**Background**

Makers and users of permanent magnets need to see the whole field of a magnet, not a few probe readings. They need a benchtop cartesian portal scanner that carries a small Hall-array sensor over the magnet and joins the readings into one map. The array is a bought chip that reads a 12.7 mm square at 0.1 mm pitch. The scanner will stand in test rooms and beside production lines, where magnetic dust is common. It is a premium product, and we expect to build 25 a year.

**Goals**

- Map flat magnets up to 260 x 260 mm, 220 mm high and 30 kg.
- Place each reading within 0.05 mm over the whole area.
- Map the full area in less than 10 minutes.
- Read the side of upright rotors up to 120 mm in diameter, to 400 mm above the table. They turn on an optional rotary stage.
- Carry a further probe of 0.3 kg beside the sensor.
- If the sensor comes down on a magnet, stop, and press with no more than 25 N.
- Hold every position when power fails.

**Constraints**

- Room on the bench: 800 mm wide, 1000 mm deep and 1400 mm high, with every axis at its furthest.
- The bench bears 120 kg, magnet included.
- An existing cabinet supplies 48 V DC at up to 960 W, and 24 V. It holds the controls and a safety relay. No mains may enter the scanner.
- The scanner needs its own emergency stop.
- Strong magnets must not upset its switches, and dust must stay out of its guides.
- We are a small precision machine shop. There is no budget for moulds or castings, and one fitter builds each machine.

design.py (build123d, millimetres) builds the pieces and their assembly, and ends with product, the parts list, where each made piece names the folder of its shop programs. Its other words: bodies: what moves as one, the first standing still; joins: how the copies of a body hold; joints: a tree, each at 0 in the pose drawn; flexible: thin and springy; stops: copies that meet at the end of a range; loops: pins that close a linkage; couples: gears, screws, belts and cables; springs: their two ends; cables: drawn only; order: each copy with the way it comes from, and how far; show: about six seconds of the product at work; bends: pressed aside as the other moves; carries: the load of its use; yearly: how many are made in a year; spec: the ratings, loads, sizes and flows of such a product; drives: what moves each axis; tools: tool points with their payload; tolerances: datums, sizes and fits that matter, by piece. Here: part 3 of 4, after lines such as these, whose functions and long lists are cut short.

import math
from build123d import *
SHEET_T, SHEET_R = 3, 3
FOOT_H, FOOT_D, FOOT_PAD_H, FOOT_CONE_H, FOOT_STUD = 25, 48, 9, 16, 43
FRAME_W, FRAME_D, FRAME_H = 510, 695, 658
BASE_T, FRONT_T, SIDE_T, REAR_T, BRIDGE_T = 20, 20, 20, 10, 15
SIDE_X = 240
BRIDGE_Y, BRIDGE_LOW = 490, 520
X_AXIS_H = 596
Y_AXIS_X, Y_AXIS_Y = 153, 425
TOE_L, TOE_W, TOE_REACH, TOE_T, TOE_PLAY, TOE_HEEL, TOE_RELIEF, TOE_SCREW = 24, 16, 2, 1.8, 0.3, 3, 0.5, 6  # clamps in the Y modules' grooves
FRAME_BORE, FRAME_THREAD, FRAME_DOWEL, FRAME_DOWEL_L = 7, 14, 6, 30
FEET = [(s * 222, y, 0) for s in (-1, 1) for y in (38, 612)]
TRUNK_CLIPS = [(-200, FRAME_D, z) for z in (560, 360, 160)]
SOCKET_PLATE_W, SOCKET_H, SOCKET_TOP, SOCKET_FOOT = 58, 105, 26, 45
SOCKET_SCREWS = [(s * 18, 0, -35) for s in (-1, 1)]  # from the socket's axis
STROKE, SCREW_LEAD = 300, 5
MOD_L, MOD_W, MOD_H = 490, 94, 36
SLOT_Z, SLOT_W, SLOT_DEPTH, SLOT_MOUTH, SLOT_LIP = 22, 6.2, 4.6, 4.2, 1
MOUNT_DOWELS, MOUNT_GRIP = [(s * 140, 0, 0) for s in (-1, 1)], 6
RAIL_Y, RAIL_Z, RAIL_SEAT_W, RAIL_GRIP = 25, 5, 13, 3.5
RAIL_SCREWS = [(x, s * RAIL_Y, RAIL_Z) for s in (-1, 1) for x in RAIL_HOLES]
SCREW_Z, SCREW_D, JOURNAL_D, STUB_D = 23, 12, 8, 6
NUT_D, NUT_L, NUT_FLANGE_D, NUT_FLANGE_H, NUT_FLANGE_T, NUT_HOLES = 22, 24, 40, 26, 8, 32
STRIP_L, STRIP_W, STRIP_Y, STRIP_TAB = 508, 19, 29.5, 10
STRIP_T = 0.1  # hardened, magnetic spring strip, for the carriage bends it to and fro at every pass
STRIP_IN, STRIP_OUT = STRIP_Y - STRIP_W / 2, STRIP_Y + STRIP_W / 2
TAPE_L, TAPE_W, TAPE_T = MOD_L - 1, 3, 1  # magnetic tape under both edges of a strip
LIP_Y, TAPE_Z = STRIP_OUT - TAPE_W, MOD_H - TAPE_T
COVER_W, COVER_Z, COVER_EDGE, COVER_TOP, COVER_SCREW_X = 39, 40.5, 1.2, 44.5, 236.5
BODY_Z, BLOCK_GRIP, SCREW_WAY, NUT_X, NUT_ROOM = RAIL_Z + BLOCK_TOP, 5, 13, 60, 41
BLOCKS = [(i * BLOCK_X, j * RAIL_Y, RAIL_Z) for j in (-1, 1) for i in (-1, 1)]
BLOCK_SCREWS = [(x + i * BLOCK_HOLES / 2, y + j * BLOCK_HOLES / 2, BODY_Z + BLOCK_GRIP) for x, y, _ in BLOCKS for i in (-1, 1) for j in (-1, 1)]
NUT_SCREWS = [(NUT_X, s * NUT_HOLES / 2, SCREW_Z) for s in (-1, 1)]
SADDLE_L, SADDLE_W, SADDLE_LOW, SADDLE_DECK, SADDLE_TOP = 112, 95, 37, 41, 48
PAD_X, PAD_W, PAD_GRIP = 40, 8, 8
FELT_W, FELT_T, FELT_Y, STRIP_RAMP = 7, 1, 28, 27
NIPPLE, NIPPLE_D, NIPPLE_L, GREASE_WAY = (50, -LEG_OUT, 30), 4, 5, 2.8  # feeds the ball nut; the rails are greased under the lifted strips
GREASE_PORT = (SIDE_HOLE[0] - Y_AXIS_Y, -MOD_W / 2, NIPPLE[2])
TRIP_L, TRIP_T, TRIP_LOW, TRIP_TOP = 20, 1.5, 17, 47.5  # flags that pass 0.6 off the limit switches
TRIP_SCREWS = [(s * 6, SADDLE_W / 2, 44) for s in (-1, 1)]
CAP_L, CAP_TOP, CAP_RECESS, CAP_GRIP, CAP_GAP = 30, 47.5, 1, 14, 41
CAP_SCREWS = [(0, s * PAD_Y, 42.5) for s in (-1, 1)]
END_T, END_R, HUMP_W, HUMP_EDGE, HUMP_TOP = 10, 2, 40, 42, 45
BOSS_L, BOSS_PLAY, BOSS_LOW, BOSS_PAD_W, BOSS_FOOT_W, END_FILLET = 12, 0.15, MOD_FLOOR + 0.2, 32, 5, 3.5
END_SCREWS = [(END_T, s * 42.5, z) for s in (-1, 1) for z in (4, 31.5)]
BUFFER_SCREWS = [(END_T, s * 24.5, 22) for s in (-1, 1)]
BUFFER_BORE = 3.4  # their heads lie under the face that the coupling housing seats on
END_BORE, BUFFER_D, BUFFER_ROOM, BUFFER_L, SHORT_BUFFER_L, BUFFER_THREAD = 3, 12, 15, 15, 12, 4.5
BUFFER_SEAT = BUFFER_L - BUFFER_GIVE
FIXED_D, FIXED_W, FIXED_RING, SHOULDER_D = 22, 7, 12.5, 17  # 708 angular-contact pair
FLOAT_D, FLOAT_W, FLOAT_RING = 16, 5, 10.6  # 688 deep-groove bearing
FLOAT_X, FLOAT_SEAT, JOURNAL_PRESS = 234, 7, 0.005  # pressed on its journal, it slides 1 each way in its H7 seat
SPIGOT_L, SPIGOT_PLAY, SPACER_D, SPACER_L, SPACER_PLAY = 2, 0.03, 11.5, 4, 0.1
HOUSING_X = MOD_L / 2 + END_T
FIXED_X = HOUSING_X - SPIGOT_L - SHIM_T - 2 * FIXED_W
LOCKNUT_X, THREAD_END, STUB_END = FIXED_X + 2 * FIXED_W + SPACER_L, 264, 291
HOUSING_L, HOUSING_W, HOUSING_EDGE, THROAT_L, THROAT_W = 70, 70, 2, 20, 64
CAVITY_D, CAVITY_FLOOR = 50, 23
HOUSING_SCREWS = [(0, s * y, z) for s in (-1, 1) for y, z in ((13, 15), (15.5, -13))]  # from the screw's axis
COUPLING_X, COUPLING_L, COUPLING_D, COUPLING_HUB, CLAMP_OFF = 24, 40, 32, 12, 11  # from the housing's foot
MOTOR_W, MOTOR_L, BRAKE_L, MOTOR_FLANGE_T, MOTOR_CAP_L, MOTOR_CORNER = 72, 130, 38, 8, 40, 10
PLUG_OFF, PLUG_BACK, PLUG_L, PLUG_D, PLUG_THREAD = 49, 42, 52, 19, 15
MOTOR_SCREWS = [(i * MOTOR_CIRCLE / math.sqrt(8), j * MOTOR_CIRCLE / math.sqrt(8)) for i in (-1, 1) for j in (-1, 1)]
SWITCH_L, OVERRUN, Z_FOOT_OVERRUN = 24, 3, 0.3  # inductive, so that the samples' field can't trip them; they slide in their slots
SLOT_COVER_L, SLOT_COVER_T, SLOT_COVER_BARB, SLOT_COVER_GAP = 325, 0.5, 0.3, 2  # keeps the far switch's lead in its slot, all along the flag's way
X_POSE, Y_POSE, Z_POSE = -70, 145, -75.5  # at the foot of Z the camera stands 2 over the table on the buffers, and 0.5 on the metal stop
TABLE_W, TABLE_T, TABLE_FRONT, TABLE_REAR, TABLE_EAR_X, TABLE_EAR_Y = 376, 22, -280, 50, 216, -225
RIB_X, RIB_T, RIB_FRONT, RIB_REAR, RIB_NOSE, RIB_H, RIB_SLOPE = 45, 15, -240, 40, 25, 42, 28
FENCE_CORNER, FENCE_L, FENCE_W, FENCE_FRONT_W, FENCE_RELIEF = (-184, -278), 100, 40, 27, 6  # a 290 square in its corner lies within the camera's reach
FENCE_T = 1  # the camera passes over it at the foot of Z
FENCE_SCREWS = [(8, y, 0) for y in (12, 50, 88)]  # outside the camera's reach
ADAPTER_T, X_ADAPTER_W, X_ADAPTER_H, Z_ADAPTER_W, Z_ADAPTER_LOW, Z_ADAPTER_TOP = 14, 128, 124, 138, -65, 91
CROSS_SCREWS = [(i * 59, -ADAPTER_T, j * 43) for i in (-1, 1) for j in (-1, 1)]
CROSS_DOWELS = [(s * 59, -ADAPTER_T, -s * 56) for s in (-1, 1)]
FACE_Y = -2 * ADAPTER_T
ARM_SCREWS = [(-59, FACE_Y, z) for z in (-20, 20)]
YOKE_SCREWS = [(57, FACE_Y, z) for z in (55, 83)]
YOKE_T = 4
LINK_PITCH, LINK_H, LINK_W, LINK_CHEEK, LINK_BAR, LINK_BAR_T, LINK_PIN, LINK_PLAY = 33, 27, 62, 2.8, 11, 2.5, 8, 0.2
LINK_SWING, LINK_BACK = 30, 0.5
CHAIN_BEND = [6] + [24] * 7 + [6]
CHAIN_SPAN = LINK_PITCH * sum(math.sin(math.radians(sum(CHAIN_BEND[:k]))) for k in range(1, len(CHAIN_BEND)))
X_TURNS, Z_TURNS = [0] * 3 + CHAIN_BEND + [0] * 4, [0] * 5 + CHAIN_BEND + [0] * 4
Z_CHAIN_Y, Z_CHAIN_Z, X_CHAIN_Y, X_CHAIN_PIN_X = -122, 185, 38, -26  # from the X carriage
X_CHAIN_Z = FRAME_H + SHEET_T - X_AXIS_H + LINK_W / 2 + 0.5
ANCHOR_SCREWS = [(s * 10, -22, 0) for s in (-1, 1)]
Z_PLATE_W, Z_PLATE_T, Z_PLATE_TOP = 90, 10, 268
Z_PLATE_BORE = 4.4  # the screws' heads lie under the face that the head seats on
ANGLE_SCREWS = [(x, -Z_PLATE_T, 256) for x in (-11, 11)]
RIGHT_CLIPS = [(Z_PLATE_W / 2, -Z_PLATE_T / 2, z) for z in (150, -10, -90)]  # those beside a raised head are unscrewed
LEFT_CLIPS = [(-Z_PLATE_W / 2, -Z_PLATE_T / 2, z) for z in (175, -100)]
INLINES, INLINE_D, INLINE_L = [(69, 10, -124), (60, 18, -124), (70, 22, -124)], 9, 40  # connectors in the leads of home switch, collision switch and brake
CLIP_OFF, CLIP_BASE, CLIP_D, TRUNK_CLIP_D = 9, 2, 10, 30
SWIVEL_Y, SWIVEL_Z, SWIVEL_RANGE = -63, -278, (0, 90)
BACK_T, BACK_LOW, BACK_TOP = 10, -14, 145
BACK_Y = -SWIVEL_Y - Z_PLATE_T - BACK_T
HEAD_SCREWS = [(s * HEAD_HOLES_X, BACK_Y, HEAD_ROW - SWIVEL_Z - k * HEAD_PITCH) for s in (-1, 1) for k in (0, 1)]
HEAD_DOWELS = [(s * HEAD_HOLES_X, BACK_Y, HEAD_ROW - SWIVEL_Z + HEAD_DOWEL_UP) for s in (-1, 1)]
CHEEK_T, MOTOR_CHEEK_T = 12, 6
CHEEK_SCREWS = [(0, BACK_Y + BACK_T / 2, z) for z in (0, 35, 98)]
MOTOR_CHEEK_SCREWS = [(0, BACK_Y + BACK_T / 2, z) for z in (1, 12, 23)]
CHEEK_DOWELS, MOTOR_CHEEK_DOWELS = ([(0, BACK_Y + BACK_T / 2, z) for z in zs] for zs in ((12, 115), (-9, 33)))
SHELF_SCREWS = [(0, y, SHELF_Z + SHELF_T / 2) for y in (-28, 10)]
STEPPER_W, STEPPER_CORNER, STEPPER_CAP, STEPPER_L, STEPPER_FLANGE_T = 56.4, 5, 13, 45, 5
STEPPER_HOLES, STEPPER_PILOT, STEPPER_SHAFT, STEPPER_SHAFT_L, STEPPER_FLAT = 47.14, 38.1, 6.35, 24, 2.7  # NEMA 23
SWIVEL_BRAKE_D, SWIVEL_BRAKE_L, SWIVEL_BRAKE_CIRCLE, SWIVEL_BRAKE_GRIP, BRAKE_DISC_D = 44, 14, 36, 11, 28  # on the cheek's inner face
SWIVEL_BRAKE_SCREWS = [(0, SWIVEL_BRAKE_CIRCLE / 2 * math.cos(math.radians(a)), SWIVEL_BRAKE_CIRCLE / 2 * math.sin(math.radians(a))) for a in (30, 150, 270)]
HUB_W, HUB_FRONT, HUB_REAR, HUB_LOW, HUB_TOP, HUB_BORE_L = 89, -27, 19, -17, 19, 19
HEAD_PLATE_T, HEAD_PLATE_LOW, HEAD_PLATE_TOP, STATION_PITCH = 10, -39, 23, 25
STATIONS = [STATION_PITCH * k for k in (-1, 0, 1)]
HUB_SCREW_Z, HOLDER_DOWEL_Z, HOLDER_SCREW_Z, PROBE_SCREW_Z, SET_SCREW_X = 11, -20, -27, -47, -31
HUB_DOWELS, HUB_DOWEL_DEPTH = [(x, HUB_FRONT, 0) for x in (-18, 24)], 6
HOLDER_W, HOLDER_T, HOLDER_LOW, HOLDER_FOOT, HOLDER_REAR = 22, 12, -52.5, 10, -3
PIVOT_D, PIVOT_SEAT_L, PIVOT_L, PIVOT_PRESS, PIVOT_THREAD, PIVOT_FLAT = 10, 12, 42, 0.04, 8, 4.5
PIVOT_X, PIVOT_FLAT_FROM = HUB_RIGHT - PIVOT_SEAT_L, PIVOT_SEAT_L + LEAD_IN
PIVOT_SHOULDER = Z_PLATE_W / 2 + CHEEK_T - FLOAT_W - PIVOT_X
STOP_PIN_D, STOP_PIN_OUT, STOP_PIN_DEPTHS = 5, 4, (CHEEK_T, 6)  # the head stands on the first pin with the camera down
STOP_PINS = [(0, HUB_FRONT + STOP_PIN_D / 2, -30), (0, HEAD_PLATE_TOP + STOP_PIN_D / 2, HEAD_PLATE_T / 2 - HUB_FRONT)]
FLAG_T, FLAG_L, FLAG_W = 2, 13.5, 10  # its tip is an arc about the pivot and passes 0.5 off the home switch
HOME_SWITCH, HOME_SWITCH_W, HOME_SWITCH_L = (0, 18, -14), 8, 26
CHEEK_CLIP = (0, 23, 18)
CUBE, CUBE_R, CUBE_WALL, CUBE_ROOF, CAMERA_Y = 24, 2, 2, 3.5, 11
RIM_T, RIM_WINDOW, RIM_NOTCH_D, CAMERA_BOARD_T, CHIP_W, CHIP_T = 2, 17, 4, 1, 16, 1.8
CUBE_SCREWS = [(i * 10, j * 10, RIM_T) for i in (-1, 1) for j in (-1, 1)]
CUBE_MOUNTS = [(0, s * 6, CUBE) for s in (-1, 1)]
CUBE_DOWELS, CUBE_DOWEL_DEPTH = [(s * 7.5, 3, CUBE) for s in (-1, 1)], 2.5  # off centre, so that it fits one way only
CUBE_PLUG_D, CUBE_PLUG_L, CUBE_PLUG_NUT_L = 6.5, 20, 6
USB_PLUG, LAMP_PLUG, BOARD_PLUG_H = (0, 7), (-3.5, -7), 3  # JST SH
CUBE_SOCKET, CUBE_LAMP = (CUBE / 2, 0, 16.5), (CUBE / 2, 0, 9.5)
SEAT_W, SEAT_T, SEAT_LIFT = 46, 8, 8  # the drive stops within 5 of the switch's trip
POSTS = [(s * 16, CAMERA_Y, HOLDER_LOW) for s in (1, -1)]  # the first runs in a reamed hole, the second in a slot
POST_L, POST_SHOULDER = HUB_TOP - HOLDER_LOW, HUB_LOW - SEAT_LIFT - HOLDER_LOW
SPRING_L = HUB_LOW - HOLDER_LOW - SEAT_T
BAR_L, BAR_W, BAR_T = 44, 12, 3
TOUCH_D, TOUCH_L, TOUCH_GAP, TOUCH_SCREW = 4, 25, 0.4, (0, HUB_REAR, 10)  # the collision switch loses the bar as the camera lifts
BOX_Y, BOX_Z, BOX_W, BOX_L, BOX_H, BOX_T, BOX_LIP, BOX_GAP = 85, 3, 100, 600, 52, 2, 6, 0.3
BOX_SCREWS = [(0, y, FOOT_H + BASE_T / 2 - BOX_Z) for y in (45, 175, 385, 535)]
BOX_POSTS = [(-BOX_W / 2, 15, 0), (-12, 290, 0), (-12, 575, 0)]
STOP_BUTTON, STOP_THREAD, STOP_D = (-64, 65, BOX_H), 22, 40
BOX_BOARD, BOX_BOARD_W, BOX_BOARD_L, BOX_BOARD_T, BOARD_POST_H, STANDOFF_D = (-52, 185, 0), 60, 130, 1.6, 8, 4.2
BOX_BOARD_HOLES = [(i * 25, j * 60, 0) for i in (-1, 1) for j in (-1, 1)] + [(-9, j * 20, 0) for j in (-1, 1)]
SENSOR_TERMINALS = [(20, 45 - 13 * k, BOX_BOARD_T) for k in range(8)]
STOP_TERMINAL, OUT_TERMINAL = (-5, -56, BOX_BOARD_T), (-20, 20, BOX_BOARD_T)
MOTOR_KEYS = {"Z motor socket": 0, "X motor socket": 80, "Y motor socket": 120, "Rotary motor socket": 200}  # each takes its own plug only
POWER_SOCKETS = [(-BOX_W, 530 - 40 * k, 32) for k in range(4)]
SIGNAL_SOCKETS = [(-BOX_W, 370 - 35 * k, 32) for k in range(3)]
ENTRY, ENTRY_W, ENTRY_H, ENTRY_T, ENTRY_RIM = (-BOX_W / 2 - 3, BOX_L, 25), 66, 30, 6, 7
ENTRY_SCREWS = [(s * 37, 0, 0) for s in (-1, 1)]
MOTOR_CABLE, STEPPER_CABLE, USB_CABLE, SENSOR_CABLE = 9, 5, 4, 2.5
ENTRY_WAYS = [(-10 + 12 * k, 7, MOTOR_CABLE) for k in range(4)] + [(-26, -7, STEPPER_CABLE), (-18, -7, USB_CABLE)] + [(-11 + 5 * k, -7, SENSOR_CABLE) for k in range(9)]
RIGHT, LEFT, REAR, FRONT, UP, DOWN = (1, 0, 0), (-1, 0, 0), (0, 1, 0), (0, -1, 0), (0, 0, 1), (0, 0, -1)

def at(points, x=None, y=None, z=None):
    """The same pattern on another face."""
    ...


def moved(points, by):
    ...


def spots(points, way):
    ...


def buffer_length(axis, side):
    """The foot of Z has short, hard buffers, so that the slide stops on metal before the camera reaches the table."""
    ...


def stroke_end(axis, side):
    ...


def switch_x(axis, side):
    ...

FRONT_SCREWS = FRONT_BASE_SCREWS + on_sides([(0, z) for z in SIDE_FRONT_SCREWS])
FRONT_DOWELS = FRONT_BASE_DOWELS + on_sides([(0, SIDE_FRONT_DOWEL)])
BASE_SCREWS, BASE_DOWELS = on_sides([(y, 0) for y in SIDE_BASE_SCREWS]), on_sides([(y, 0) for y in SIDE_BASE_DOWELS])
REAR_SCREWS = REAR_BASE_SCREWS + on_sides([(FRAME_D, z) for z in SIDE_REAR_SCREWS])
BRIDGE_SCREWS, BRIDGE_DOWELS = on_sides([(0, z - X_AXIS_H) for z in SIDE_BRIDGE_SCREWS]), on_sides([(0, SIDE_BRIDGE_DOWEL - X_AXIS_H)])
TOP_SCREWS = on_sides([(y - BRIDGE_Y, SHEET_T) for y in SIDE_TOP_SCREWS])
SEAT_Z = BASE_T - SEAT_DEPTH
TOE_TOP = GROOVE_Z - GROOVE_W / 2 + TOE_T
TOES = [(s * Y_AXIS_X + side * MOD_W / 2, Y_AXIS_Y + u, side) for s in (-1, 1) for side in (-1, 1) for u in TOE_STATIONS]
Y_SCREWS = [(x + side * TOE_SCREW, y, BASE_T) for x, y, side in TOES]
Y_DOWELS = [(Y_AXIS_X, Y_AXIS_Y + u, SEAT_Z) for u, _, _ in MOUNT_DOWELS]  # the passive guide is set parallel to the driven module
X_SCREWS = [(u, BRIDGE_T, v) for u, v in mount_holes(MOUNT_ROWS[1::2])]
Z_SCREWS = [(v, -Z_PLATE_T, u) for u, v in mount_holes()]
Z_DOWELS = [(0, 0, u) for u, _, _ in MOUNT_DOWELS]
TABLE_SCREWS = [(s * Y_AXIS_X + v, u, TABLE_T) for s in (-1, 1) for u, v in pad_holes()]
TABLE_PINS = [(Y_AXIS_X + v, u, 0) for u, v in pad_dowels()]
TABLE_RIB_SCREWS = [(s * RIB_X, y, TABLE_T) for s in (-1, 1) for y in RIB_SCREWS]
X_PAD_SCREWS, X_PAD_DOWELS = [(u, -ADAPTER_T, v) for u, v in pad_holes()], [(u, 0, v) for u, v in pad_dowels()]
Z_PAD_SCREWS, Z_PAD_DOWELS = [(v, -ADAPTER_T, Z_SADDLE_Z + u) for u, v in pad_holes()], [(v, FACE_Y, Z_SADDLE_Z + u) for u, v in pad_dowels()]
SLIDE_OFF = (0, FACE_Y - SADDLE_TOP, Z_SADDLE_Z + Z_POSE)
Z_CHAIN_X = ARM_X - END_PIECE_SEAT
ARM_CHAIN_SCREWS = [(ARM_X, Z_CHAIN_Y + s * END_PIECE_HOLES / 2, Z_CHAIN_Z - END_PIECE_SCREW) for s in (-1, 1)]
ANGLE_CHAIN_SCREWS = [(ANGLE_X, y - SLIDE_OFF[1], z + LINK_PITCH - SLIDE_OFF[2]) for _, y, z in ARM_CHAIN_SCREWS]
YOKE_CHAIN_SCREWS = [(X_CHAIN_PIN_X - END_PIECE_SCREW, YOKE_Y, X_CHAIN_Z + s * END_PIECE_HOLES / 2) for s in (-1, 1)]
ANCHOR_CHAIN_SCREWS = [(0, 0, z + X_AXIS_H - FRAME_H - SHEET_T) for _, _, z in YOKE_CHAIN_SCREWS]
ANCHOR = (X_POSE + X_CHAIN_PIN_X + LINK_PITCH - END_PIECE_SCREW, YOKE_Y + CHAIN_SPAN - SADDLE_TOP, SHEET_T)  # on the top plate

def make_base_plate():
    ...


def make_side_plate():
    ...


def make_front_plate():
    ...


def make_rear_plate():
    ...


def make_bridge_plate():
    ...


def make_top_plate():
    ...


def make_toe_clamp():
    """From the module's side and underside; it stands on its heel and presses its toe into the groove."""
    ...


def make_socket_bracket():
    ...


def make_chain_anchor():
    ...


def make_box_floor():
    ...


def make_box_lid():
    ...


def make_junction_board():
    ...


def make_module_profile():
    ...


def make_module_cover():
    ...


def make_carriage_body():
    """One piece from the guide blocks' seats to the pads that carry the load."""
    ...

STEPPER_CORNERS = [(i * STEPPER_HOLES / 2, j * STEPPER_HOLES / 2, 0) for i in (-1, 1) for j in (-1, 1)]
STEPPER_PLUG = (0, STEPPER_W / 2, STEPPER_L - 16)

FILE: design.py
# ================================================================ where each copy goes, in the order of assembly
FRAME = Pos(0, 0, FOOT_H)
BRIDGE = FRAME * Pos(0, BRIDGE_Y, X_AXIS_H)
TOP = FRAME * Pos(0, BRIDGE_Y, FRAME_H)
BACK = FRAME * Pos(0, FRAME_D, 0)
ROTARY = BACK * Pos(0, 0, SOCKET_H)
BOX = Pos(-FRAME_W / 2, BOX_Y, BOX_Z)
TABLE = FRAME * Pos(0, Y_AXIS_Y + Y_POSE, SEAT_Z + SADDLE_TOP)
CARRIAGE = BRIDGE * Pos(X_POSE, -SADDLE_TOP, 0)
SLIDE = CARRIAGE * Pos(SLIDE_OFF)
HEAD = SLIDE * Pos(0, SWIVEL_Y, SWIVEL_Z)
CAMERA = HEAD * Pos(0, CAMERA_Y, HOLDER_LOW - CUBE)
STEPPER = HEAD * Pos(-Z_PLATE_W / 2 - MOTOR_CHEEK_T, 0, 0) * Plane((0, 0, 0), x_dir=(0, -1, -1), z_dir=LEFT).location
X_MODULE = BRIDGE * Plane((0, 0, 0), x_dir=LEFT, z_dir=FRONT).location
Y_GUIDE, Y_MODULE = (FRAME * Plane((s * Y_AXIS_X, Y_AXIS_Y, SEAT_Z), x_dir=REAR, z_dir=UP).location for s in (-1, 1))
Z_MODULE = SLIDE * Plane((0, 0, 0), x_dir=UP, z_dir=REAR).location
X_CHAIN = CARRIAGE * Pos(X_CHAIN_PIN_X + LINK_PITCH, X_CHAIN_Y + CHAIN_SPAN, X_CHAIN_Z)
Z_CHAIN = CARRIAGE * Plane((Z_CHAIN_X, Z_CHAIN_Y, Z_CHAIN_Z), x_dir=UP, z_dir=FRONT).location
ALONG, TURNED = Rot(0, 90, 0), Rot(0, 0, 180)

PLACES, BODIES, JOINS, JOINTS, LOOPS, STOPS, COUPLES, DRIVES, BENDS, ORDER = {}, {"frame": []}, [], [], [], [], [], [], [], []


def point(frame, p=(0, 0, 0)):
    return [round(v, 4) for v in (frame * Pos(*p)).position]


def heading(frame, way):
    return [round(v, 6) for v in ((frame * Pos(*way)).position - frame.position).normalized()]


def place(piece, body, *places):
    names = []
    for where in places:
        PLACES.setdefault(piece, []).append(where)
        names.append(f"{piece}-{len(PLACES[piece])}")
    BODIES.setdefault(body, []).extend(names)
    return names


class Bench:
    """The steps of one subassembly; places and ways are given in its frame."""

    def __init__(self, frame, body, steps=None):
        self.frame, self.body, self.steps = frame, body, [] if steps is None else steps

    def on(self, frame=None, body=None):
        return Bench(self.frame if frame is None else frame, body or self.body, self.steps)

    def put(self, names, way=None, travel=40):
        self.steps.append({"put": names, "from": heading(self.frame, way), "travel": travel} if way else {"put": names})
        return names

    def fit(self, piece, way=None, travel=40, places=(Pos(),)):
        return self.put(place(piece, self.body, *(self.frame * p for p in places)), way, travel)

    def screws(self, kind, d, length, points, way, sunk=0, spare=2):
        """Screws whose heads bear sunk below the face that looks along way."""
        lock = ", thread lock" * (kind in ("Button", "Set") and d == 4)
        return self.fit(f"{kind} screw M{d}x{length}{lock}", way, length + max(sunk, 0) + spare, [p * Pos(0, 0, -sunk) for p in spots(points, way)])

    def dowels(self, d, length, points, way, sunk, host):
        names = self.fit(f"Dowel {d}x{length}", way, sunk + 2, [p * Pos(0, 0, -sunk) for p in spots(points, way)])
        JOINS.extend([name, host, "press"] for name in names)
        return names

    def mount(self, name, group, way, travel):
        self.steps.append({"group": name, "steps": group.steps})
        self.put(["@" + name], way, travel)


def build_end(bench, piece, axis, side):
    end = Bench(bench.frame * (Pos() if side > 0 else TURNED) * Pos(MOD_L / 2, 0, 0), bench.body)
    end.fit(piece)
    buffers = end.fit("Buffer" if buffer_length(axis, side) == BUFFER_L else "Short buffer", LEFT, places=spots(at(BUFFER_SCREWS, x=BUFFER_SEAT - BOSS_L), LEFT))
    end.screws("Cap", 3, 12, BUFFER_SCREWS, RIGHT, BUFFER_BORE)
    return end, buffers[0]

def build_module(name, frame, fixed, moving, travelled, motor=None, motor_turn=0):
    """A linear module; without a motor it is a passive guide. Returns its bench, its carriage and its motor plug's place."""
    module, spindle = Bench(frame, fixed), name + " screw"
    slider = module.on(frame * Pos(travelled, 0, 0), moving)
    (profile,) = module.fit("Module profile")
    module.fit("Guide rail", UP, MOD_H, [Pos(0, s * RAIL_Y, RAIL_Z) for s in (-1, 1)])
    module.screws("Cap", 3, 8, RAIL_SCREWS, UP, -RAIL_GRIP, MOD_H)
    JOINS.extend([tape, profile, "glue"] for tape in module.fit("Magnetic tape", UP, 5, [Pos(0, s * (LIP_Y + TAPE_W / 2), TAPE_Z) for s in (-1, 1)]))
    module.fit("Port plug", FRONT, 10, spots([GREASE_PORT], FRONT))

    core = Bench(slider.frame, moving)
    (body,) = core.fit("Carriage body")
    core.fit("Guide block", DOWN, 20, [Pos(p) for p in BLOCKS])
    core.screws("Cap", 3, 8, BLOCK_SCREWS, UP, 0, SADDLE_TOP - BODY_Z)
    felts = core.fit("Felt pad", UP, 10, [Pos(0, s * FELT_Y, SADDLE_DECK) for s in (-1, 1)])
    JOINS.extend([felt, body, "glue"] for felt in felts)
    if motor:
        JOINS.append([*core.fit("Grease nipple", FRONT, 20, spots([NIPPLE], FRONT)), body, "press"])
        axis = frame * Pos(0, 0, SCREW_Z) * ALONG
        screw, nut = core.put(place("Ball screw", spindle, axis) + place("Ball nut", moving, axis * Pos(0, 0, travelled + NUT_X)), RIGHT, MOD_L)
        core.screws("Cap", 4, 16, NUT_SCREWS, RIGHT, -NUT_FLANGE_T, NUT_L)
        floating = axis * Pos(0, 0, -FLOAT_X - FLOAT_W)
        _, inner = core.put(place("Floating bearing outer ring", fixed, floating) + place("Floating bearing inner ring", spindle, floating), LEFT, 20)
        JOINS.append([inner, screw, "press"])
    module.mount(name + " core", core, RIGHT, MOD_L + 20)
    if motor:
        for side in (-1, 1):
            slot = Plane((switch_x(name, side), side * MOD_W / 2, SLOT_Z), x_dir=RIGHT, z_dir=(0, side, 0)).location
            module.fit("Limit switch", (side, 0, 0), MOD_L / 2 - abs(switch_x(name, side)) + SWITCH_L, [slot])
            module.on(frame * slot).screws("Set", 2.5, 4, [(-SWITCH_L / 4, 0, 4 - SLOT_DEPTH)], UP)
        mouth = Plane((switch_x(name, -1) + SWITCH_L / 2 + SLOT_COVER_GAP, -MOD_W / 2, SLOT_Z), x_dir=RIGHT, z_dir=FRONT).location
        JOINS.append([*module.fit("Slot cover", FRONT, 10, [mouth]), profile, "snap"])

    idle, far_buffer = build_end(module, "End plate", name, -1)
    module.mount(name + " far end", idle, LEFT, 50)
    near, near_buffer = build_end(module, "Bearing plate" if motor else "End plate", name, 1)
    module.mount(name + " near end", near, RIGHT, 90)
    for end in (idle, near):
        module.on(end.frame).screws("Cap", 3, 16, END_SCREWS, RIGHT, END_BORE)

    lid = Bench(frame, fixed)
    (cover,) = lid.fit("Module cover")
    JOINS.extend([tape, cover, "glue"] for tape in lid.fit("Magnetic tape", UP, 15, [Pos(0, s * (STRIP_IN + TAPE_W / 2), TAPE_Z) for s in (-1, 1)]))
    module.mount(name + " cover", lid, UP, 20)
    module.screws("Countersunk", 3, 8, [(s * COVER_SCREW_X, 0, COVER_TOP) for s in (-1, 1)], UP)
    strips = module.fit(name[0].upper() + " sealing strip", UP, 20, [Pos(0, s * STRIP_Y, MOD_H) for s in (-1, 1)])
    module.screws("Button", 3, 6, [(i * (MOD_L + END_T) / 2, j * STRIP_Y, MOD_H + STRIP_T) for i in (-1, 1) for j in (-1, 1)], UP)
    caps = []
    for turn in (Pos(), TURNED):
        cap = slider.on(slider.frame * turn * Pos(SADDLE_L / 2, 0, 0))
        caps += cap.fit("Wiper cap", UP, 20)
        cap.screws("Cap", 2.5, 20, CAP_SCREWS, RIGHT, -CAP_GRIP, CAP_L - CAP_GRIP + 2)
        if motor:
            slider.on(slider.frame * turn).fit("Switch flag", REAR, 10, [Pos(0, SADDLE_W / 2, 0)])
            slider.on(slider.frame * turn).screws("Button", 3, 6, TRIP_SCREWS, REAR, -TRIP_T)
    BENDS.extend([strip, lifter] for strip, felt in zip(strips, felts) for lifter in (felt, body, *caps))
    if not motor:
        return module, body, None

    shaft = module.on(axis, spindle)
    for k in range(2):
        ring = axis * Pos(0, 0, FIXED_X + k * FIXED_W)
        shaft.put(place("Fixed bearing outer ring", fixed, ring) + place("Fixed bearing inner ring", spindle, ring), UP, 70)
    module.on(axis).fit("Bearing shim", UP, 60, [Pos(0, 0, FIXED_X + 2 * FIXED_W)])
    shaft.fit("Bearing spacer", UP, 60, [Pos(0, 0, LOCKNUT_X - SPACER_L)])
    shaft.fit("Locknut, thread lock", UP, 50, [Pos(0, 0, LOCKNUT_X)])
    housing = module.on(frame * Pos(HOUSING_X, 0, SCREW_Z))
    housing.fit("Coupling housing", RIGHT, 60)
    housing.screws("Cap", 4, 30, HOUSING_SCREWS, RIGHT, -CAVITY_FLOOR, HOUSING_L - CAVITY_FLOOR)
    (coupling,) = shaft.fit("Coupling", UP, HOUSING_L, [Pos(0, 0, HOUSING_X + COUPLING_X)])
    flange = axis * Pos(0, 0, HOUSING_X + HOUSING_L) * Rot(0, 0, motor_turn)
    length = MOTOR_L + BRAKE_L * (motor == "Brake motor")
    stator, rotor = shaft.put(place(motor + " stator", fixed, flange) + place(motor + " rotor", spindle, flange), UP, 50)
    module.on(flange).screws("Cap", 5, 16, [(*p, MOTOR_FLANGE_T) for p in MOTOR_SCREWS], UP, 0, length)
    plug = flange * Pos(0, PLUG_OFF, length - PLUG_BACK) * Rot(180, 0, 0)
    module.on(plug).fit("Motor plug", UP, 15)
    JOINS.extend([[coupling, screw, "clamp"], [coupling, rotor, "clamp"]])

    pose, sense = {"x": (X_POSE, -1), "y": (Y_POSE, 1), "z": (Z_POSE, -1)}[name]
    ends = [sense * stroke_end(name, side) - pose for side in (-sense, sense)]
    carrier, carried = (moving, fixed) if name == "z" else (fixed, moving)
    way = {"x": RIGHT, "y": REAR, "z": UP}[name]
    JOINTS.append({"name": name, "type": "slide", "on": carrier, "moves": carried, "at": point(slider.frame, (0, 0, SCREW_Z)), "axis": way, "range": ends})
    JOINTS.append({"name": spindle, "type": "hinge", "on": fixed, "moves": spindle, "at": point(axis, (0, 0, FIXED_X + FIXED_W)), "axis": heading(frame, RIGHT)})
    COUPLES.append({"follows": spindle, "drive": name, "ratio": -sense * 360 / SCREW_LEAD, "between": [screw, nut], "unit": True})
    STOPS.extend({"joint": name, "at": end, "between": [body, buffer]} for end, buffer in zip(ends, (far_buffer, near_buffer)[::sense]))
    thrust = 2 * math.pi / SCREW_LEAD * 1000 * SCREW_EFFICIENCY
    DRIVES.append({"joint": name, "by": [stator, rotor], "rated": round(MOTOR_TORQUE * thrust), "peak": round(MOTOR_PEAK * thrust), "speed": 150, "brake": motor == "Brake motor"})
    return module, body, plug


def chain_pins(frame, turns):
    """The frame of each link at its first pin; the last is that of the moving end piece."""
    pins = []
    for turn in turns:
        pins.append((pins[-1] * Pos(LINK_PITCH, 0, 0) if pins else frame) * Rot(0, 0, -turn))
    return pins


def crown_of(turns):
    return turns.index(CHAIN_BEND[0]) + len(CHAIN_BEND) // 2 + 1


def lay_chain(bench, name, pins, turns, start, end):
    """Links hang from both ends and meet at the crown of the bend."""
    bodies = [start] + [f"{name} chain link {k + 1}" for k in range(len(turns) - 1)] + [end]
    closing = crown_of(turns)
    for k, pin in enumerate(pins[:-1]):
        bench.steps.append({"put": place("Chain link", bodies[k + 1], pin), "in_place": "opened"})
    for k in [*range(closing), *range(len(turns) - 1, closing, -1)]:
        on, moves = bodies[k : k + 2][:: 1 if k < closing else -1]
        JOINTS.append({"name": f"{name} chain {k}", "type": "hinge", "on": on, "moves": moves, "at": point(pins[k]), "axis": heading(pins[k], DOWN if k < closing else UP), "range": [-LINK_BACK - turns[k], LINK_SWING - turns[k]], "limp": True})
    LOOPS.append({"between": bodies[closing : closing + 2], "at": point(pins[closing]), "axis": heading(pins[closing], UP)})
    return bodies[1:-1]


def rolled(name, turns, links):
    """The hinges' angles once the bend has rolled on by so many links."""
    return {f"{name} chain {k}": (turns[k - links] if 0 <= k - links < len(turns) else 0) - turns[k] for k in range(len(turns)) if k - crown_of(turns) not in (-2, 0, 2)}


def clips(bench, piece, points, way):
    bench.fit(piece, way, 20, [Plane(p, x_dir=DOWN, z_dir=way).location for p in points])
    bench.screws("Button", 3, 8, points, way, -CLIP_BASE)


def panel_sockets(bench, pieces, nut, points, way, wall):
    for piece, spot in zip(pieces, spots(points, way)):
        bench.fit(piece, way, 40, [spot])
    bench.fit(nut, tuple(-v for v in way), 22, [p * Pos(0, 0, -wall) * Rot(180, 0, 0) for p in spots(points, way)])


def pin_frame(bench, points, way, outer, inners):
    """Once the frame is squared and screwed, each hole is drilled and reamed through both plates, and its dowel driven flush."""
    for spot, inner in zip(points, inners):
        JOINS.append([*bench.dowels(FRAME_DOWEL, FRAME_DOWEL_L, [spot], way, FRAME_DOWEL_L, inner), outer, "press"])


X_PINS, Z_PINS = chain_pins(X_CHAIN, X_TURNS), chain_pins(Z_CHAIN, Z_TURNS)
MOTOR_TORQUE, MOTOR_AMPS, DRIVE_AMPS, SCREW_EFFICIENCY = 1.27, 10.5, 14, 0.9  # N m at the rated current; the drives give no more than the plugs bear
MOTOR_PEAK = MOTOR_TORQUE * DRIVE_AMPS / MOTOR_AMPS

# Base with both Y modules, the side plates and the feet; built on its side
main, base = Bench(FRAME, "frame", ORDER), Bench(FRAME, "frame")
(base_plate,) = base.fit("Base plate")
base.dowels(5, 10, Y_DOWELS, UP, 5, base_plate)
guide, _, _ = build_module("y guide", Y_GUIDE, "frame", "table", Y_POSE)
base.mount("y guide", guide, UP, 40)
y_module, y_saddle, Y_PLUG = build_module("y", Y_MODULE, "frame", "table", Y_POSE, "Brake motor", 90)
base.mount("y module", y_module, UP, 60)
for side in (-1, 1):
    base.fit("Toe clamp", (side, 0, 0), TOE_W, [Pos(x, y, SEAT_Z) * Rot(0, 0, 90 - 90 * side) for x, y, s in TOES if s == side])
base.screws("Cap", 5, 20, at(Y_SCREWS, z=SEAT_Z + TOE_TOP), UP)
sides = base.fit("Side plate", UP, 120, [Pos(s * SIDE_X, 0, 0) for s in (-1, 1)])
base.screws("Cap", 6, 25, BASE_SCREWS, DOWN, FRAME_BORE)
pin_frame(base, BASE_DOWELS, DOWN, base_plate, [sides[x > 0] for x, _, _ in BASE_DOWELS])
for spot in FEET:
    foot = Bench(Pos(*spot), "frame")
    foot.fit("Levelling foot")
    foot.fit("Foot nut", UP, places=[Pos(0, 0, FOOT_H - 8.4)])
    base.mount(f"foot {len(PLACES['Foot nut'])}", foot, DOWN, 30)
main.steps.append({"group": "base", "steps": base.steps})
main.put(["@base"])
(front_plate,) = main.fit("Front plate", FRONT)
main.screws("Cap", 6, 25, FRONT_SCREWS, FRONT, FRAME_BORE)
pin_frame(main, FRONT_DOWELS, FRONT, front_plate, [base_plate, base_plate, *sides])

# Table
table = Bench(TABLE, "table")
table.fit("Table")
table.fit("Table rib", DOWN, places=[Pos(s * RIB_X, 0, 0) for s in (-1, 1)])
table.screws("Cap", 5, 16, TABLE_RIB_SCREWS, UP, TABLE_T - PAD_GRIP)
fence = table.on(TABLE * Pos(*FENCE_CORNER, TABLE_T))
fence.fit("Positioning frame", UP)
fence.screws("Button", 4, 8, FENCE_SCREWS, UP, -FENCE_T)
main.on(TABLE, "table").dowels(4, 12, TABLE_PINS, UP, 6, y_saddle)
main.mount("table", table, UP, 120)
main.on(TABLE, "table").screws("Cap", 4, 16, TABLE_SCREWS, UP, TABLE_T - PAD_GRIP)

# Rear plate, and the socket of the rotary stage
main.on(BACK).fit("Rear plate", UP, FRAME_H + 10)
main.screws("Cap", 6, 20, REAR_SCREWS, REAR)
rotary = Bench(ROTARY, "frame")
rotary.fit("Socket bracket")
panel_sockets(rotary, ["Rotary stage socket"], "Rotary stage socket nut", [(0, 0, 0)], FRONT, SHEET_T)
main.mount("rotary socket", rotary, REAR, 40)
main.on(ROTARY).screws("Cap", 4, 12, SOCKET_SCREWS, REAR, -SHEET_T)
clips(main, "Trunk clip", TRUNK_CLIPS, REAR)

# Bridge with the X module
bridge = main.on(BRIDGE)
(bridge_plate,) = bridge.fit("Bridge plate", FRONT, 60)
bridge.screws("Cap", 6, 20, BRIDGE_SCREWS, FRONT, FRAME_BORE)
pin_frame(bridge, BRIDGE_DOWELS, FRONT, bridge_plate, sides)
bridge.dowels(5, 10, MOUNT_DOWELS, FRONT, 5, bridge_plate)
x_module, x_saddle, X_PLUG = build_module("x", X_MODULE, "frame", "carriage", -X_POSE, "Brake motor", 180)
bridge.mount("x module", x_module, FRONT, 60)
bridge.screws("Cap", 4, 12, X_SCREWS, REAR, BRIDGE_T - MOUNT_GRIP)
roof, sheet = main.on(TOP), Bench(TOP, "frame")
(top_plate,) = sheet.fit("Top plate")
JOINS.extend([nut, top_plate, "press"] for nut in sheet.fit("Clinch nut", DOWN, 10, spots(at(moved(ANCHOR_SCREWS, ANCHOR), z=0), DOWN)))
roof.mount("top plate", sheet, UP, 40)
roof.screws("Countersunk", 3, 10, TOP_SCREWS, UP)
anchor = roof.on(TOP * Pos(ANCHOR))
anchor.fit("Chain anchor", UP)
anchor.screws("Button", 4, 10, ANCHOR_SCREWS, UP, -SHEET_T)
main.on(X_CHAIN).fit("Chain end with pins", REAR, places=[Rot(0, 180, 0)])
anchor.screws("Button", 4, 8, ANCHOR_CHAIN_SCREWS, FRONT, -SHEET_T)

# Z module on the X carriage
carriage = main.on(CARRIAGE, "carriage")
carriage.dowels(4, 12, X_PAD_DOWELS, FRONT, 6, x_saddle)
(x_adapter,) = carriage.fit("X adapter", FRONT)
carriage.screws("Cap", 4, 16, X_PAD_SCREWS, FRONT, ADAPTER_T - PAD_GRIP)
carriage.dowels(4, 12, CROSS_DOWELS, FRONT, 6, x_adapter)
z_module, z_saddle, Z_PLUG = build_module("z", Z_MODULE, "slide", "carriage", -Z_POSE, "Brake motor")
cross = z_module.on(CARRIAGE, "carriage")
cross.dowels(4, 12, Z_PAD_DOWELS, REAR, 6, z_saddle)
cross.fit("Z adapter", REAR)
cross.screws("Cap", 4, 16, Z_PAD_SCREWS, REAR, ADAPTER_T - PAD_GRIP)
carriage.mount("z module", z_module, FRONT, 80)
carriage.screws("Cap", 5, 16, at(CROSS_SCREWS, y=FACE_Y), FRONT, ADAPTER_T - PAD_GRIP)
carriage.fit("Z chain bracket", FRONT, 90)
carriage.screws("Button", 4, 10, ARM_SCREWS, FRONT, -SHEET_T)
main.on(Z_CHAIN, "carriage").fit("Chain end with pins", REAR, places=[Rot(0, 180, 0)])
carriage.screws("Button", 4, 8, ARM_CHAIN_SCREWS, RIGHT, -SHEET_T)
yoke = Bench(CARRIAGE, "carriage")
yoke.fit("X chain bracket")
yoke.on(X_PINS[-1]).fit("Chain end with eyes", FRONT, places=[Rot(180, 0, 0)])
yoke.screws("Button", 4, 10, YOKE_CHAIN_SCREWS, FRONT, -YOKE_T)
carriage.mount("x chain bracket", yoke, RIGHT, 260)
carriage.screws("Button", 4, 10, YOKE_SCREWS, FRONT, -YOKE_T)

# Z plate
slide = main.on(SLIDE, "slide")
front = Bench(SLIDE, "slide")
(z_plate,) = front.fit("Z plate")
front.dowels(5, 10, Z_DOWELS, REAR, 5, z_plate)
slide.mount("z plate", front, FRONT, 100)
slide.screws("Cap", 4, 12, Z_SCREWS, FRONT, Z_PLATE_BORE)
angle = Bench(SLIDE, "slide")
angle.fit("Chain angle")
angle.on(Z_PINS[-1]).fit("Chain end with eyes", REAR)
angle.screws("Button", 4, 8, ANGLE_CHAIN_SCREWS, LEFT, -SHEET_T)
slide.mount("chain angle", angle, FRONT, 90)
slide.screws("Button", 4, 10, ANGLE_SCREWS, FRONT, -SHEET_T)
clips(slide, "Cable clip", RIGHT_CLIPS, RIGHT)
clips(slide, "Cable clip", LEFT_CLIPS, LEFT)

# Camera, on its adapter
camera = Bench(CAMERA, "camera")
(case,) = camera.fit("Camera case")
JOINS.append([*camera.fit("Lamp", LEFT, 7, [spots(moved([CUBE_LAMP], (-CUBE_WALL - 1, 0, 0)), RIGHT)[0]]), case, "glue"])
camera.fit("Camera socket", RIGHT, 10, spots([CUBE_SOCKET], RIGHT))
(board,) = camera.fit("Camera board", DOWN, 10, [Pos(0, 0, RIM_T)])
JOINS.append([*camera.fit("Hall array", DOWN, 10, [Pos(0, 0, RIM_T)]), board, "solder"])
JOINS.append([*camera.fit("Sensor rim", DOWN, 10), board, "glue"])
camera.screws("Cap", 1.6, 4, CUBE_SCREWS, DOWN)
mount = Bench(CAMERA, "camera")
(adapter,) = mount.fit("Camera adapter")
mount.dowels(3, 6, CUBE_DOWELS, DOWN, 4, adapter)
posts = mount.on(HEAD).fit("Seat post", UP, 20, [Pos(p) for p in POSTS])
JOINS.extend([post, adapter, "press"] for post in posts)
camera.mount("camera adapter", mount, UP, 20)
camera.screws("Cap", 2.5, 8, CUBE_MOUNTS, UP, CUBE_ROOF - SEAT_T, 10)
plug = CAMERA * spots(moved([CUBE_SOCKET], (1.5, 0, 0)), RIGHT)[0]
camera.put(place("Camera plug nut", "camera", plug) + place("Camera plug", "camera", plug), RIGHT, 10)
seat_springs = camera.on(HEAD).fit("Seat spring", UP, POST_L, [Pos(p) for p in at(POSTS, z=HUB_LOW - SPRING_L)])

# Swivel head
head = Bench(HEAD, "slide")
(back_plate,) = head.fit("Head back plate")
head.dowels(4, 12, at(HEAD_DOWELS, y=BACK_Y + BACK_T), REAR, 6.5, back_plate)
head.dowels(4, 12, at(MOTOR_CHEEK_DOWELS, x=-Z_PLATE_W / 2), LEFT, 6.5, back_plate)
head.dowels(4, 12, at(CHEEK_DOWELS, x=Z_PLATE_W / 2), RIGHT, 6, back_plate)
head.fit("Motor cheek", LEFT, places=[Pos(-Z_PLATE_W / 2 - MOTOR_CHEEK_T, 0, 0)])
head.screws("Cap", 4, 16, at(MOTOR_CHEEK_SCREWS, x=-Z_PLATE_W / 2), LEFT, -MOTOR_CHEEK_T)
stepper = head.on(STEPPER)
_, stepper_stator, stepper_rotor = stepper.put(place("Stepper flange", "slide", STEPPER) + place("Stepper stator", "slide", STEPPER) + place("Stepper rotor", "head", HEAD * Plane((-Z_PLATE_W / 2 - MOTOR_CHEEK_T, 0, 0), x_dir=DOWN, z_dir=LEFT).location), UP)
stepper.screws("Cap", 4, 10, STEPPER_CORNERS, UP, -STEPPER_FLANGE_T, STEPPER_L)
JOINS.append([*stepper.fit("Stepper plug", REAR, 15, [Pos(STEPPER_PLUG)]), stepper_stator, "press"])  # a friction latch holds it
swivel = Bench(HEAD, "head")
(hub,) = swivel.fit("Swivel hub")
(pivot,) = swivel.fit("Pivot pin", RIGHT, 20, [Pos(PIVOT_X, 0, 0) * ALONG])
JOINS.append([pivot, hub, "press"])
swivel.fit("Collision switch", UP, 30, [Pos(0, CAMERA_Y, HUB_TOP - TOUCH_GAP)])
swivel.screws("Set", 3, 6, [TOUCH_SCREW], REAR)
swivel.dowels(3, 10, HUB_DOWELS, FRONT, 5, hub)
(head_plate,) = swivel.fit("Head plate", FRONT)
swivel.dowels(3, 14, [(x, HUB_FRONT - HEAD_PLATE_T, HOLDER_DOWEL_Z) for x in STATIONS], FRONT, 14, head_plate)
swivel.screws("Cap", 4, 12, [(x, HUB_FRONT, HUB_SCREW_Z) for x in STATIONS], FRONT, -4, 8)
swivel.fit("Probe holder", DOWN, 50, [Pos(x, 0, 0) for x in STATIONS])
swivel.screws("Cap", 4, 12, [(x, HUB_FRONT, HOLDER_SCREW_Z) for x in STATIONS], FRONT, -4, 8)
swivel.screws("Cap", 4, 8, [(x, HUB_FRONT, PROBE_SCREW_Z) for x in STATIONS], FRONT)
swivel.mount("camera", camera, DOWN, 60)
(seat_bar,) = swivel.on(body="camera").fit("Seat bar", UP, 20, [Pos(0, CAMERA_Y, HUB_TOP)])
swivel.on(body="camera").screws("Button", 3, 8, at(POSTS, z=HUB_TOP), UP, -BAR_T)
head.mount("swivel", swivel, RIGHT, 40)
head.on(body="head").screws("Set", 4, 8, [(SET_SCREW_X, -STEPPER_FLAT - 8, 0)], FRONT, 0, 30)
CHEEK = HEAD * Pos(Z_PLATE_W / 2, 0, 0)
cheek, loose = head.on(CHEEK), Bench(CHEEK, "slide")
(cheek_plate,) = loose.fit("Head cheek")
stop_pins = [loose.dowels(STOP_PIN_D, depth + STOP_PIN_OUT, [pin], LEFT, depth, cheek_plate)[0] for pin, depth in zip(STOP_PINS, STOP_PIN_DEPTHS)]
loose.put(place("Swivel brake stator", "slide", CHEEK) + place("Swivel brake rotor", "head", CHEEK), LEFT, 20)
loose.screws("Cap", 3, 16, SWIVEL_BRAKE_SCREWS, LEFT, -SWIVEL_BRAKE_GRIP, 6)
cheek.mount("head cheek", loose, RIGHT, 40)
cheek.screws("Cap", 4, 16, at(CHEEK_SCREWS, x=CHEEK_T), RIGHT, 4)
ring = HEAD * Pos(PIVOT_X + PIVOT_SHOULDER, 0, 0) * ALONG
_, inner = head.put(place("Floating bearing outer ring", "slide", ring) + place("Floating bearing inner ring", "head", ring), RIGHT, 20)
JOINS.append([inner, pivot, "press"])
head.fit("Head shelf", FRONT, 90)
cheek.screws("Cap", 4, 16, at(SHELF_SCREWS, x=CHEEK_T), RIGHT, 4)
flag = head.on(HEAD * Plane((PIVOT_X + PIVOT_L, 0, 0), x_dir=REAR, z_dir=RIGHT).location, "head")
flag.fit("Home flag", UP, 10)
flag.screws("Button", 4, 8, [(0, 0, FLAG_T)], UP)
cheek.fit("Home switch", RIGHT, 20, [Plane(at([HOME_SWITCH], x=CHEEK_T)[0], x_dir=REAR, z_dir=RIGHT).location])
cheek.screws("Cap", 3, 16, at([HOME_SWITCH], x=CHEEK_T), RIGHT, -HOME_SWITCH_W)
cheek.fit("Cable clip", RIGHT, 20, [Plane(at([CHEEK_CLIP], x=CHEEK_T)[0], x_dir=UP, z_dir=RIGHT).location])
cheek.screws("Button", 3, 8, at([CHEEK_CLIP], x=CHEEK_T), RIGHT, -CLIP_BASE)
slide.mount("head", head, FRONT, 100)
slide.on(HEAD).screws("Cap", 5, 12, HEAD_SCREWS, FRONT, 5)
JOINTS.append({"name": "swivel", "type": "hinge", "on": "slide", "moves": "head", "at": point(HEAD), "axis": LEFT, "range": SWIVEL_RANGE})
STOPS.extend({"joint": "swivel", "at": angle, "between": [head_plate, pin]} for angle, pin in zip(SWIVEL_RANGE, stop_pins))
DRIVES.append({"joint": "swivel", "by": [stepper_stator, stepper_rotor], "rated": 0.55, "peak": 0.7, "speed": 90, "brake": True})
JOINTS.append({"name": "seat", "type": "slide", "on": "head", "moves": "camera", "at": point(HEAD, (0, CAMERA_Y, 0)), "axis": UP, "range": [0, SEAT_LIFT]})
STOPS.extend([{"joint": "seat", "at": 0, "between": [seat_bar, hub]}, {"joint": "seat", "at": SEAT_LIFT, "between": [posts[0], hub]}])
SPRINGS = [{"copy": spring, "from": ["camera", point(HEAD, (x, y, HUB_LOW - SPRING_L))], "to": ["head", point(HEAD, (x, y, HUB_LOW))]} for spring, (x, y, _) in zip(seat_springs, POSTS)]
for piece, spot in zip(("Inline connector", "Collision connector", "Brake connector"), INLINES):
    slide.fit(piece, UP, 30, [Pos(spot)])

# Junction box
box = Bench(BOX, "frame")
(box_floor,) = box.fit("Box floor")
for post in box.fit("Board standoff", DOWN, 15, [Pos(p) for p in moved(BOX_BOARD_HOLES, BOX_BOARD)]):
    JOINS.append([post, box_floor, "press"])
BOARD = BOX * Pos(BOX_BOARD) * Pos(0, 0, BOARD_POST_H)
box.on(BOARD).fit("Junction board", UP)
box.on(BOARD).screws("Button", 3, 6, BOX_BOARD_HOLES, UP, -BOX_BOARD_T)
box.fit("Box post", UP, 20, [Pos(p) for p in at(BOX_POSTS, z=BOX_T)])
box.screws("Button", 4, 8, BOX_POSTS, DOWN)
main.mount("junction box", box, LEFT, 60)
main.on(BOX).screws("Button", 4, 10, BOX_SCREWS, LEFT, -BOX_T)
lid = Bench(BOX, "frame")
lid.fit("Box lid")
panel_sockets(lid, MOTOR_KEYS, "Motor socket nut", POWER_SOCKETS, LEFT, BOX_T)
panel_sockets(lid, ["Stepper socket", "USB socket", "Signal socket"], "Signal socket nut", SIGNAL_SOCKETS, LEFT, BOX_T)
panel_sockets(lid, ["Emergency stop button"], "Emergency stop button nut", [STOP_BUTTON], UP, BOX_T)
lid.on(BOX * Pos(ENTRY)).fit("Cable entry", REAR, 20)
lid.on(BOX * Pos(ENTRY)).screws("Button", 3, 12, ENTRY_SCREWS, REAR, -ENTRY_T)
lid.on(BOX * Pos(ENTRY)).fit("Nut M3", FRONT, 10, spots(at(ENTRY_SCREWS, y=-BOX_T), FRONT))
main.mount("box lid", lid, UP, 60)
main.on(BOX).screws("Button", 4, 8, at(BOX_POSTS, z=BOX_H), UP)

# Energy chains
X_LINKS = lay_chain(main, "x", X_PINS, X_TURNS, "frame", "carriage")
Z_LINKS = lay_chain(main, "z", Z_PINS, Z_TURNS, "carriage", "slide")


# ================================================================ cables
def run(body, frame, *stations):
    """Stations are a point and the way that the cable takes there."""
    return [[body, point(frame, p), heading(frame, way)] for p, way in stations]


def back(stations):
    return [[body, p, [-v for v in way]] for body, p, way in reversed(stations)]


def along_chain(pins, links, start, end, lane):
    """From the moving end to the fixed one."""
    middles = [s for body, pin in zip(links, pins) for s in run(body, pin, ((LINK_PITCH / 2, 0, lane), RIGHT))]
    return back(run(start, pins[0], ((-LINK_PITCH / 2, 0, lane), RIGHT)) + middles + run(end, pins[-1], ((LINK_PITCH / 2, 0, lane), RIGHT)))

def through_chains(lane):
    z_run = along_chain(Z_PINS, Z_LINKS, "carriage", "slide", lane)
    sweep = run("carriage", CARRIAGE, ((Z_CHAIN_X - 3, -78, X_CHAIN_Z + 32 - lane), (0, 1, -0.8)), ((Z_CHAIN_X - 3, -15, X_CHAIN_Z - lane), REAR))
    x_run = along_chain(X_PINS, X_LINKS, "frame", "carriage", -lane)
    return z_run + sweep + x_run + run("frame", FRAME, ((TRUNK_CLIPS[0][0] + 20, FRAME_D - 25, X_AXIS_H + X_CHAIN_Z - lane), (-0.6, 1, -0.2)))


def down_trunk(x, y):
    ring = [(px + x, py + CLIP_BASE + TRUNK_CLIP_D / 2 + y, pz - CLIP_OFF) for px, py, pz in TRUNK_CLIPS]
    return run("frame", FRAME, ((ring[0][0], ring[0][1] + 12, FRAME_H - 27), DOWN), *((p, DOWN) for p in ring), ((ring[0][0] - 20, FRAME_D + 55 + y, 50 + x), (-0.8, 0.4, -0.7)))


def into_box(way):
    x, z, _ = ENTRY_WAYS[way]
    entry = BOX * Pos(ENTRY) * Pos(x, 0, z)
    return run("frame", entry, ((20 - x / 8, 66 - x / 2, 0), (-1, -0.6, 0)), ((0, 16, 0), FRONT), ((0, -12, 0), FRONT))


def to_socket(socket, z):
    return run("frame", BOX, ((socket[0] + 44, socket[1] + 34, z), FRONT), ((socket[0] + 12, socket[1], socket[2]), LEFT))


def to_terminal(k):
    x, y, z = SENSOR_TERMINALS[k]
    return run("frame", BOARD, ((x - 1.5 * k, 110, 4 + 2.7 * k), FRONT), ((x, y + 14, 24), FRONT), ((x, y, z + 9), DOWN))


def to_board(part, inside, plug, pin):
    start, (x, y), top = (part[0] - CUBE_WALL - inside, math.copysign(1, -plug[1]) * pin, part[2]), plug, RIM_T + CAMERA_BOARD_T + BOARD_PLUG_H
    return run("camera", CAMERA, (start, LEFT), ((x + pin, y, top + 2), DOWN), ((x + pin, y, top), DOWN))


def from_plug(body, plug):
    return run(body, plug, ((0, 0, PLUG_L), UP))


def from_switch(body, module, axis, side):
    """Along the profile's slot toward the motor, and out of it."""
    y = side * (MOD_W / 2 - (SLOT_DEPTH + SLOT_LIP) / 2)
    return run(body, module, ((switch_x(axis, side) + SWITCH_L / 2, y, SLOT_Z), RIGHT), ((MOD_L / 2 - 60, y, SLOT_Z), RIGHT), ((MOD_L / 2 - 30, side * (MOD_W / 2 + 4), SLOT_Z), RIGHT))


def through_clips(points, side, x=0, y=0):
    return run("slide", SLIDE, *(((px + side * (CLIP_BASE + CLIP_D / 2) + x, py + y, pz - CLIP_OFF), UP) for px, py, pz in reversed(points)))


def through_inline(k):
    return run("slide", SLIDE * Pos(INLINES[k]), ((0, 0, 0), UP), ((0, 0, INLINE_L), UP))


def cable(d, colour, *runs):
    return {"d": d, "finish": colour + " plastic", "through": [s for r in runs for s in r]}


ORANGE, GREY = "#f08a3c", "#8d9aa5"
CABLES = [
    cable(MOTOR_CABLE, ORANGE, from_plug("slide", Z_PLUG), run("slide", SLIDE, ((62, 25, 300), DOWN), ((60, -22, 224), FRONT)), through_chains(19), down_trunk(-6, 4), into_box(0), to_socket(POWER_SOCKETS[0], 32)),
    cable(MOTOR_CABLE, ORANGE, from_plug("frame", X_PLUG), run("frame", BRIDGE, ((-310, -SCREW_Z, 44), RIGHT), ((-268, 25, 42), REAR), ((-266, 195, 34), REAR), ((-240, 230, 10), (1, 0, -1))), down_trunk(-5, -6)[1:], into_box(1), to_socket(POWER_SOCKETS[1], 32)),
    cable(MOTOR_CABLE, ORANGE, from_plug("frame", Y_PLUG), run("frame", FRAME, ((105, 722, 82), (-1, 0, -0.4)), ((-30, 730, 25), LEFT), ((-220, 752, 10), LEFT)), into_box(2), to_socket(POWER_SOCKETS[2], 32)),
    cable(MOTOR_CABLE, "black", run("frame", ROTARY, ((0, 14, 0), REAR), ((-20, 55, -45), (-0.5, 0, -1)), ((-110, 48, -92), LEFT), ((-220, 46, -95), LEFT)), into_box(3), to_socket(POWER_SOCKETS[3], 32)),
    cable(STEPPER_CABLE, GREY, run("slide", STEPPER * Pos(STEPPER_PLUG), ((0, 9, 0), REAR)), run("slide", SLIDE, ((-85, -70, -190), (0.3, 0.3, 1))), through_clips(LEFT_CLIPS, -1), run("slide", SLIDE, ((-35, -19, 203), (1, 0, 0.45)), ((18, -30, 222), (1, -0.4, 0.5))), through_chains(-2), down_trunk(4, 7), into_box(4), to_socket(SIGNAL_SOCKETS[0], 20)),
    cable(USB_CABLE, "white", run("camera", CAMERA * Pos(CUBE_SOCKET), ((1.5 + CUBE_PLUG_L, 0, 0), RIGHT)), run("slide", SLIDE, ((80, -30, -230), UP)), through_clips(RIGHT_CLIPS[2:], 1, 2, -2), run("slide", SLIDE, ((54, -24, 20), (0, -0.1, 1)), ((44, -40, 170), UP)), through_chains(8), down_trunk(8, 2), into_box(5), to_socket(SIGNAL_SOCKETS[1], 16)),
    cable(SENSOR_CABLE, "black", run("slide", CHEEK, ((CHEEK_T + 4, HOME_SWITCH[1], HOME_SWITCH[2] - 6), DOWN), ((CHEEK_T + 8, 34, -34), REAR), ((CHEEK_T + 8, 46, -10), UP), ((CHEEK_T + 7, CHEEK_CLIP[1], CHEEK_CLIP[2] + CLIP_OFF), UP), ((CHEEK_T + 18, 62, 90), (0.15, 0.2, 1))), through_inline(0), through_clips(RIGHT_CLIPS[:2], 1), run("slide", SLIDE, ((48, -30, 220), (-0.1, -0.4, 1))), through_chains(-9), down_trunk(4, -2), into_box(6), to_terminal(0)),
    cable(SENSOR_CABLE, "black", from_switch("slide", Z_MODULE, "z", 1), run("slide", SLIDE, ((53, 8, 238), FRONT), ((50, -24, 236), (-0.3, -1, 0.3))), through_chains(-14), down_trunk(8, -4), into_box(7), to_terminal(1)),
    cable(SENSOR_CABLE, "black", from_switch("slide", Z_MODULE, "z", -1), run("slide", SLIDE, ((-50, 28, 250), UP), ((-24, 54, 262), RIGHT), ((24, 54, 262), RIGHT), ((48, 22, 260), FRONT), ((52, -16, 238), (-0.1, -1, -0.3))), through_chains(-19), down_trunk(4, -7), into_box(8), to_terminal(2)),
    cable(SENSOR_CABLE, "black", from_switch("frame", X_MODULE, "x", -1), run("frame", BRIDGE, ((-250, -20, 53), LEFT), ((-260, 10, 53), REAR), ((-259, 195, 45), REAR), ((-215, 218, 5), (0.3, 0, -1))), down_trunk(2, -11)[1:], into_box(9), to_terminal(3)),
    cable(SENSOR_CABLE, "black", from_switch("frame", X_MODULE, "x", 1), run("frame", BRIDGE, ((-250, -20, -52), LEFT), ((-260, 10, -52), REAR), ((-259, 195, -60), REAR), ((-222, 218, -110), (0.3, 0, -1))), down_trunk(6, -9)[2:], into_box(10), to_terminal(4)),
    cable(SENSOR_CABLE, "black", from_switch("frame", Y_MODULE, "y", 1), run("frame", FRAME, ((101, 694, 40), REAR), ((75, 712, 30), LEFT), ((-220, 735, 0), LEFT)), into_box(11), to_terminal(5)),
    cable(SENSOR_CABLE, "black", from_switch("frame", Y_MODULE, "y", -1), run("frame", FRAME, ((205, 694, 40), REAR), ((200, 716, 12), (-0.4, 0, -1)), ((170, 716, -2), LEFT), ((-220, 730, -4), LEFT)), into_box(12), to_terminal(6)),
    cable(SENSOR_CABLE, "black", run("head", HEAD, ((0, CAMERA_Y, HUB_TOP - TOUCH_GAP - TOUCH_L), DOWN), ((0, CAMERA_Y, HUB_LOW - 2), DOWN), ((4, 25, -32), (0.6, 1, -0.3)), ((26, 34, -44), RIGHT)), run("slide", HEAD, ((74, -5, -36), (0.3, 0, 1)), ((66, 76, 90), UP)), through_inline(1), through_clips(RIGHT_CLIPS[:2], 1, -2.4, 1.6), run("slide", SLIDE, ((46, -42, 220), (-0.1, -0.4, 1))), through_chains(-23), down_trunk(11, -2), into_box(13), to_terminal(7)),
    cable(SENSOR_CABLE, "black", run("slide", CHEEK, ((-SWIVEL_BRAKE_L / 2, SWIVEL_BRAKE_D / 2, 0), REAR), ((-7, 34, -14), (0, 0.5, -1)), ((0, 50, -25), (0.6, 1, 0)), ((14, 68, 0), UP), ((24, 84, 100), UP)), through_inline(2), through_clips(RIGHT_CLIPS[:2], 1, 2.4, 1.6), run("slide", SLIDE, ((52, -26, 216), (-0.1, -0.4, 1))), through_chains(3.2), down_trunk(-1, 11), into_box(14), to_socket(SIGNAL_SOCKETS[0], 26)),
    cable(4, "yellow", run("frame", BOX * Pos(STOP_BUTTON), ((0, 6, -24), REAR)), run("frame", BOARD * Pos(STOP_TERMINAL), ((0, -16, 24), REAR), ((0, 0, 9), DOWN))),
    cable(5, GREY, run("frame", BOARD * Pos(OUT_TERMINAL), ((0, 0, 9), UP), ((4, 22, 27), REAR)), run("frame", BOX * Pos(SIGNAL_SOCKETS[2]), ((32, -20, 3), REAR), ((12, 0, 0), LEFT))),
    *(cable(0.6, colour, to_board(CUBE_SOCKET, 1, USB_PLUG, k - 1.5)) for k, colour in enumerate(("black", "green", "white", "red"))),
    *(cable(0.6, colour, to_board(CUBE_LAMP, 5, LAMP_PLUG, k - 0.5)) for k, colour in enumerate(("black", "blue"))),
]


def copies(piece, shape):
    return [where * shape for where in PLACES[piece]]


if __name__ == "__main__":
    assembly = Compound(children=[
        *copies("Base plate", make_base_plate()),  # Base plate
        *copies("Side plate", make_side_plate()),  # Side plate
        *copies("Front plate", make_front_plate()),  # Front plate
        *copies("Rear plate", make_rear_plate()),  # Rear plate
        *copies("Bridge plate", make_bridge_plate()),  # Bridge plate
        *copies("Top plate", make_top_plate()),  # Top plate
        *copies("Toe clamp", make_toe_clamp()),  # Toe clamp
        *copies("Socket bracket", make_socket_bracket()),  # Socket bracket
        *copies("Chain anchor", make_chain_anchor()),  # Chain anchor
        *copies("Box floor", make_box_floor()),  # Box floor
        *copies("Box lid", make_box_lid()),  # Box lid
        *copies("Junction board", make_junction_board()),  # Junction board
        *copies("Module profile", make_module_profile()),  # Module profile
        *copies("Module cover", make_module_cover()),  # Module cover
        *copies("Carriage body", make_carriage_body()),  # Carriage body
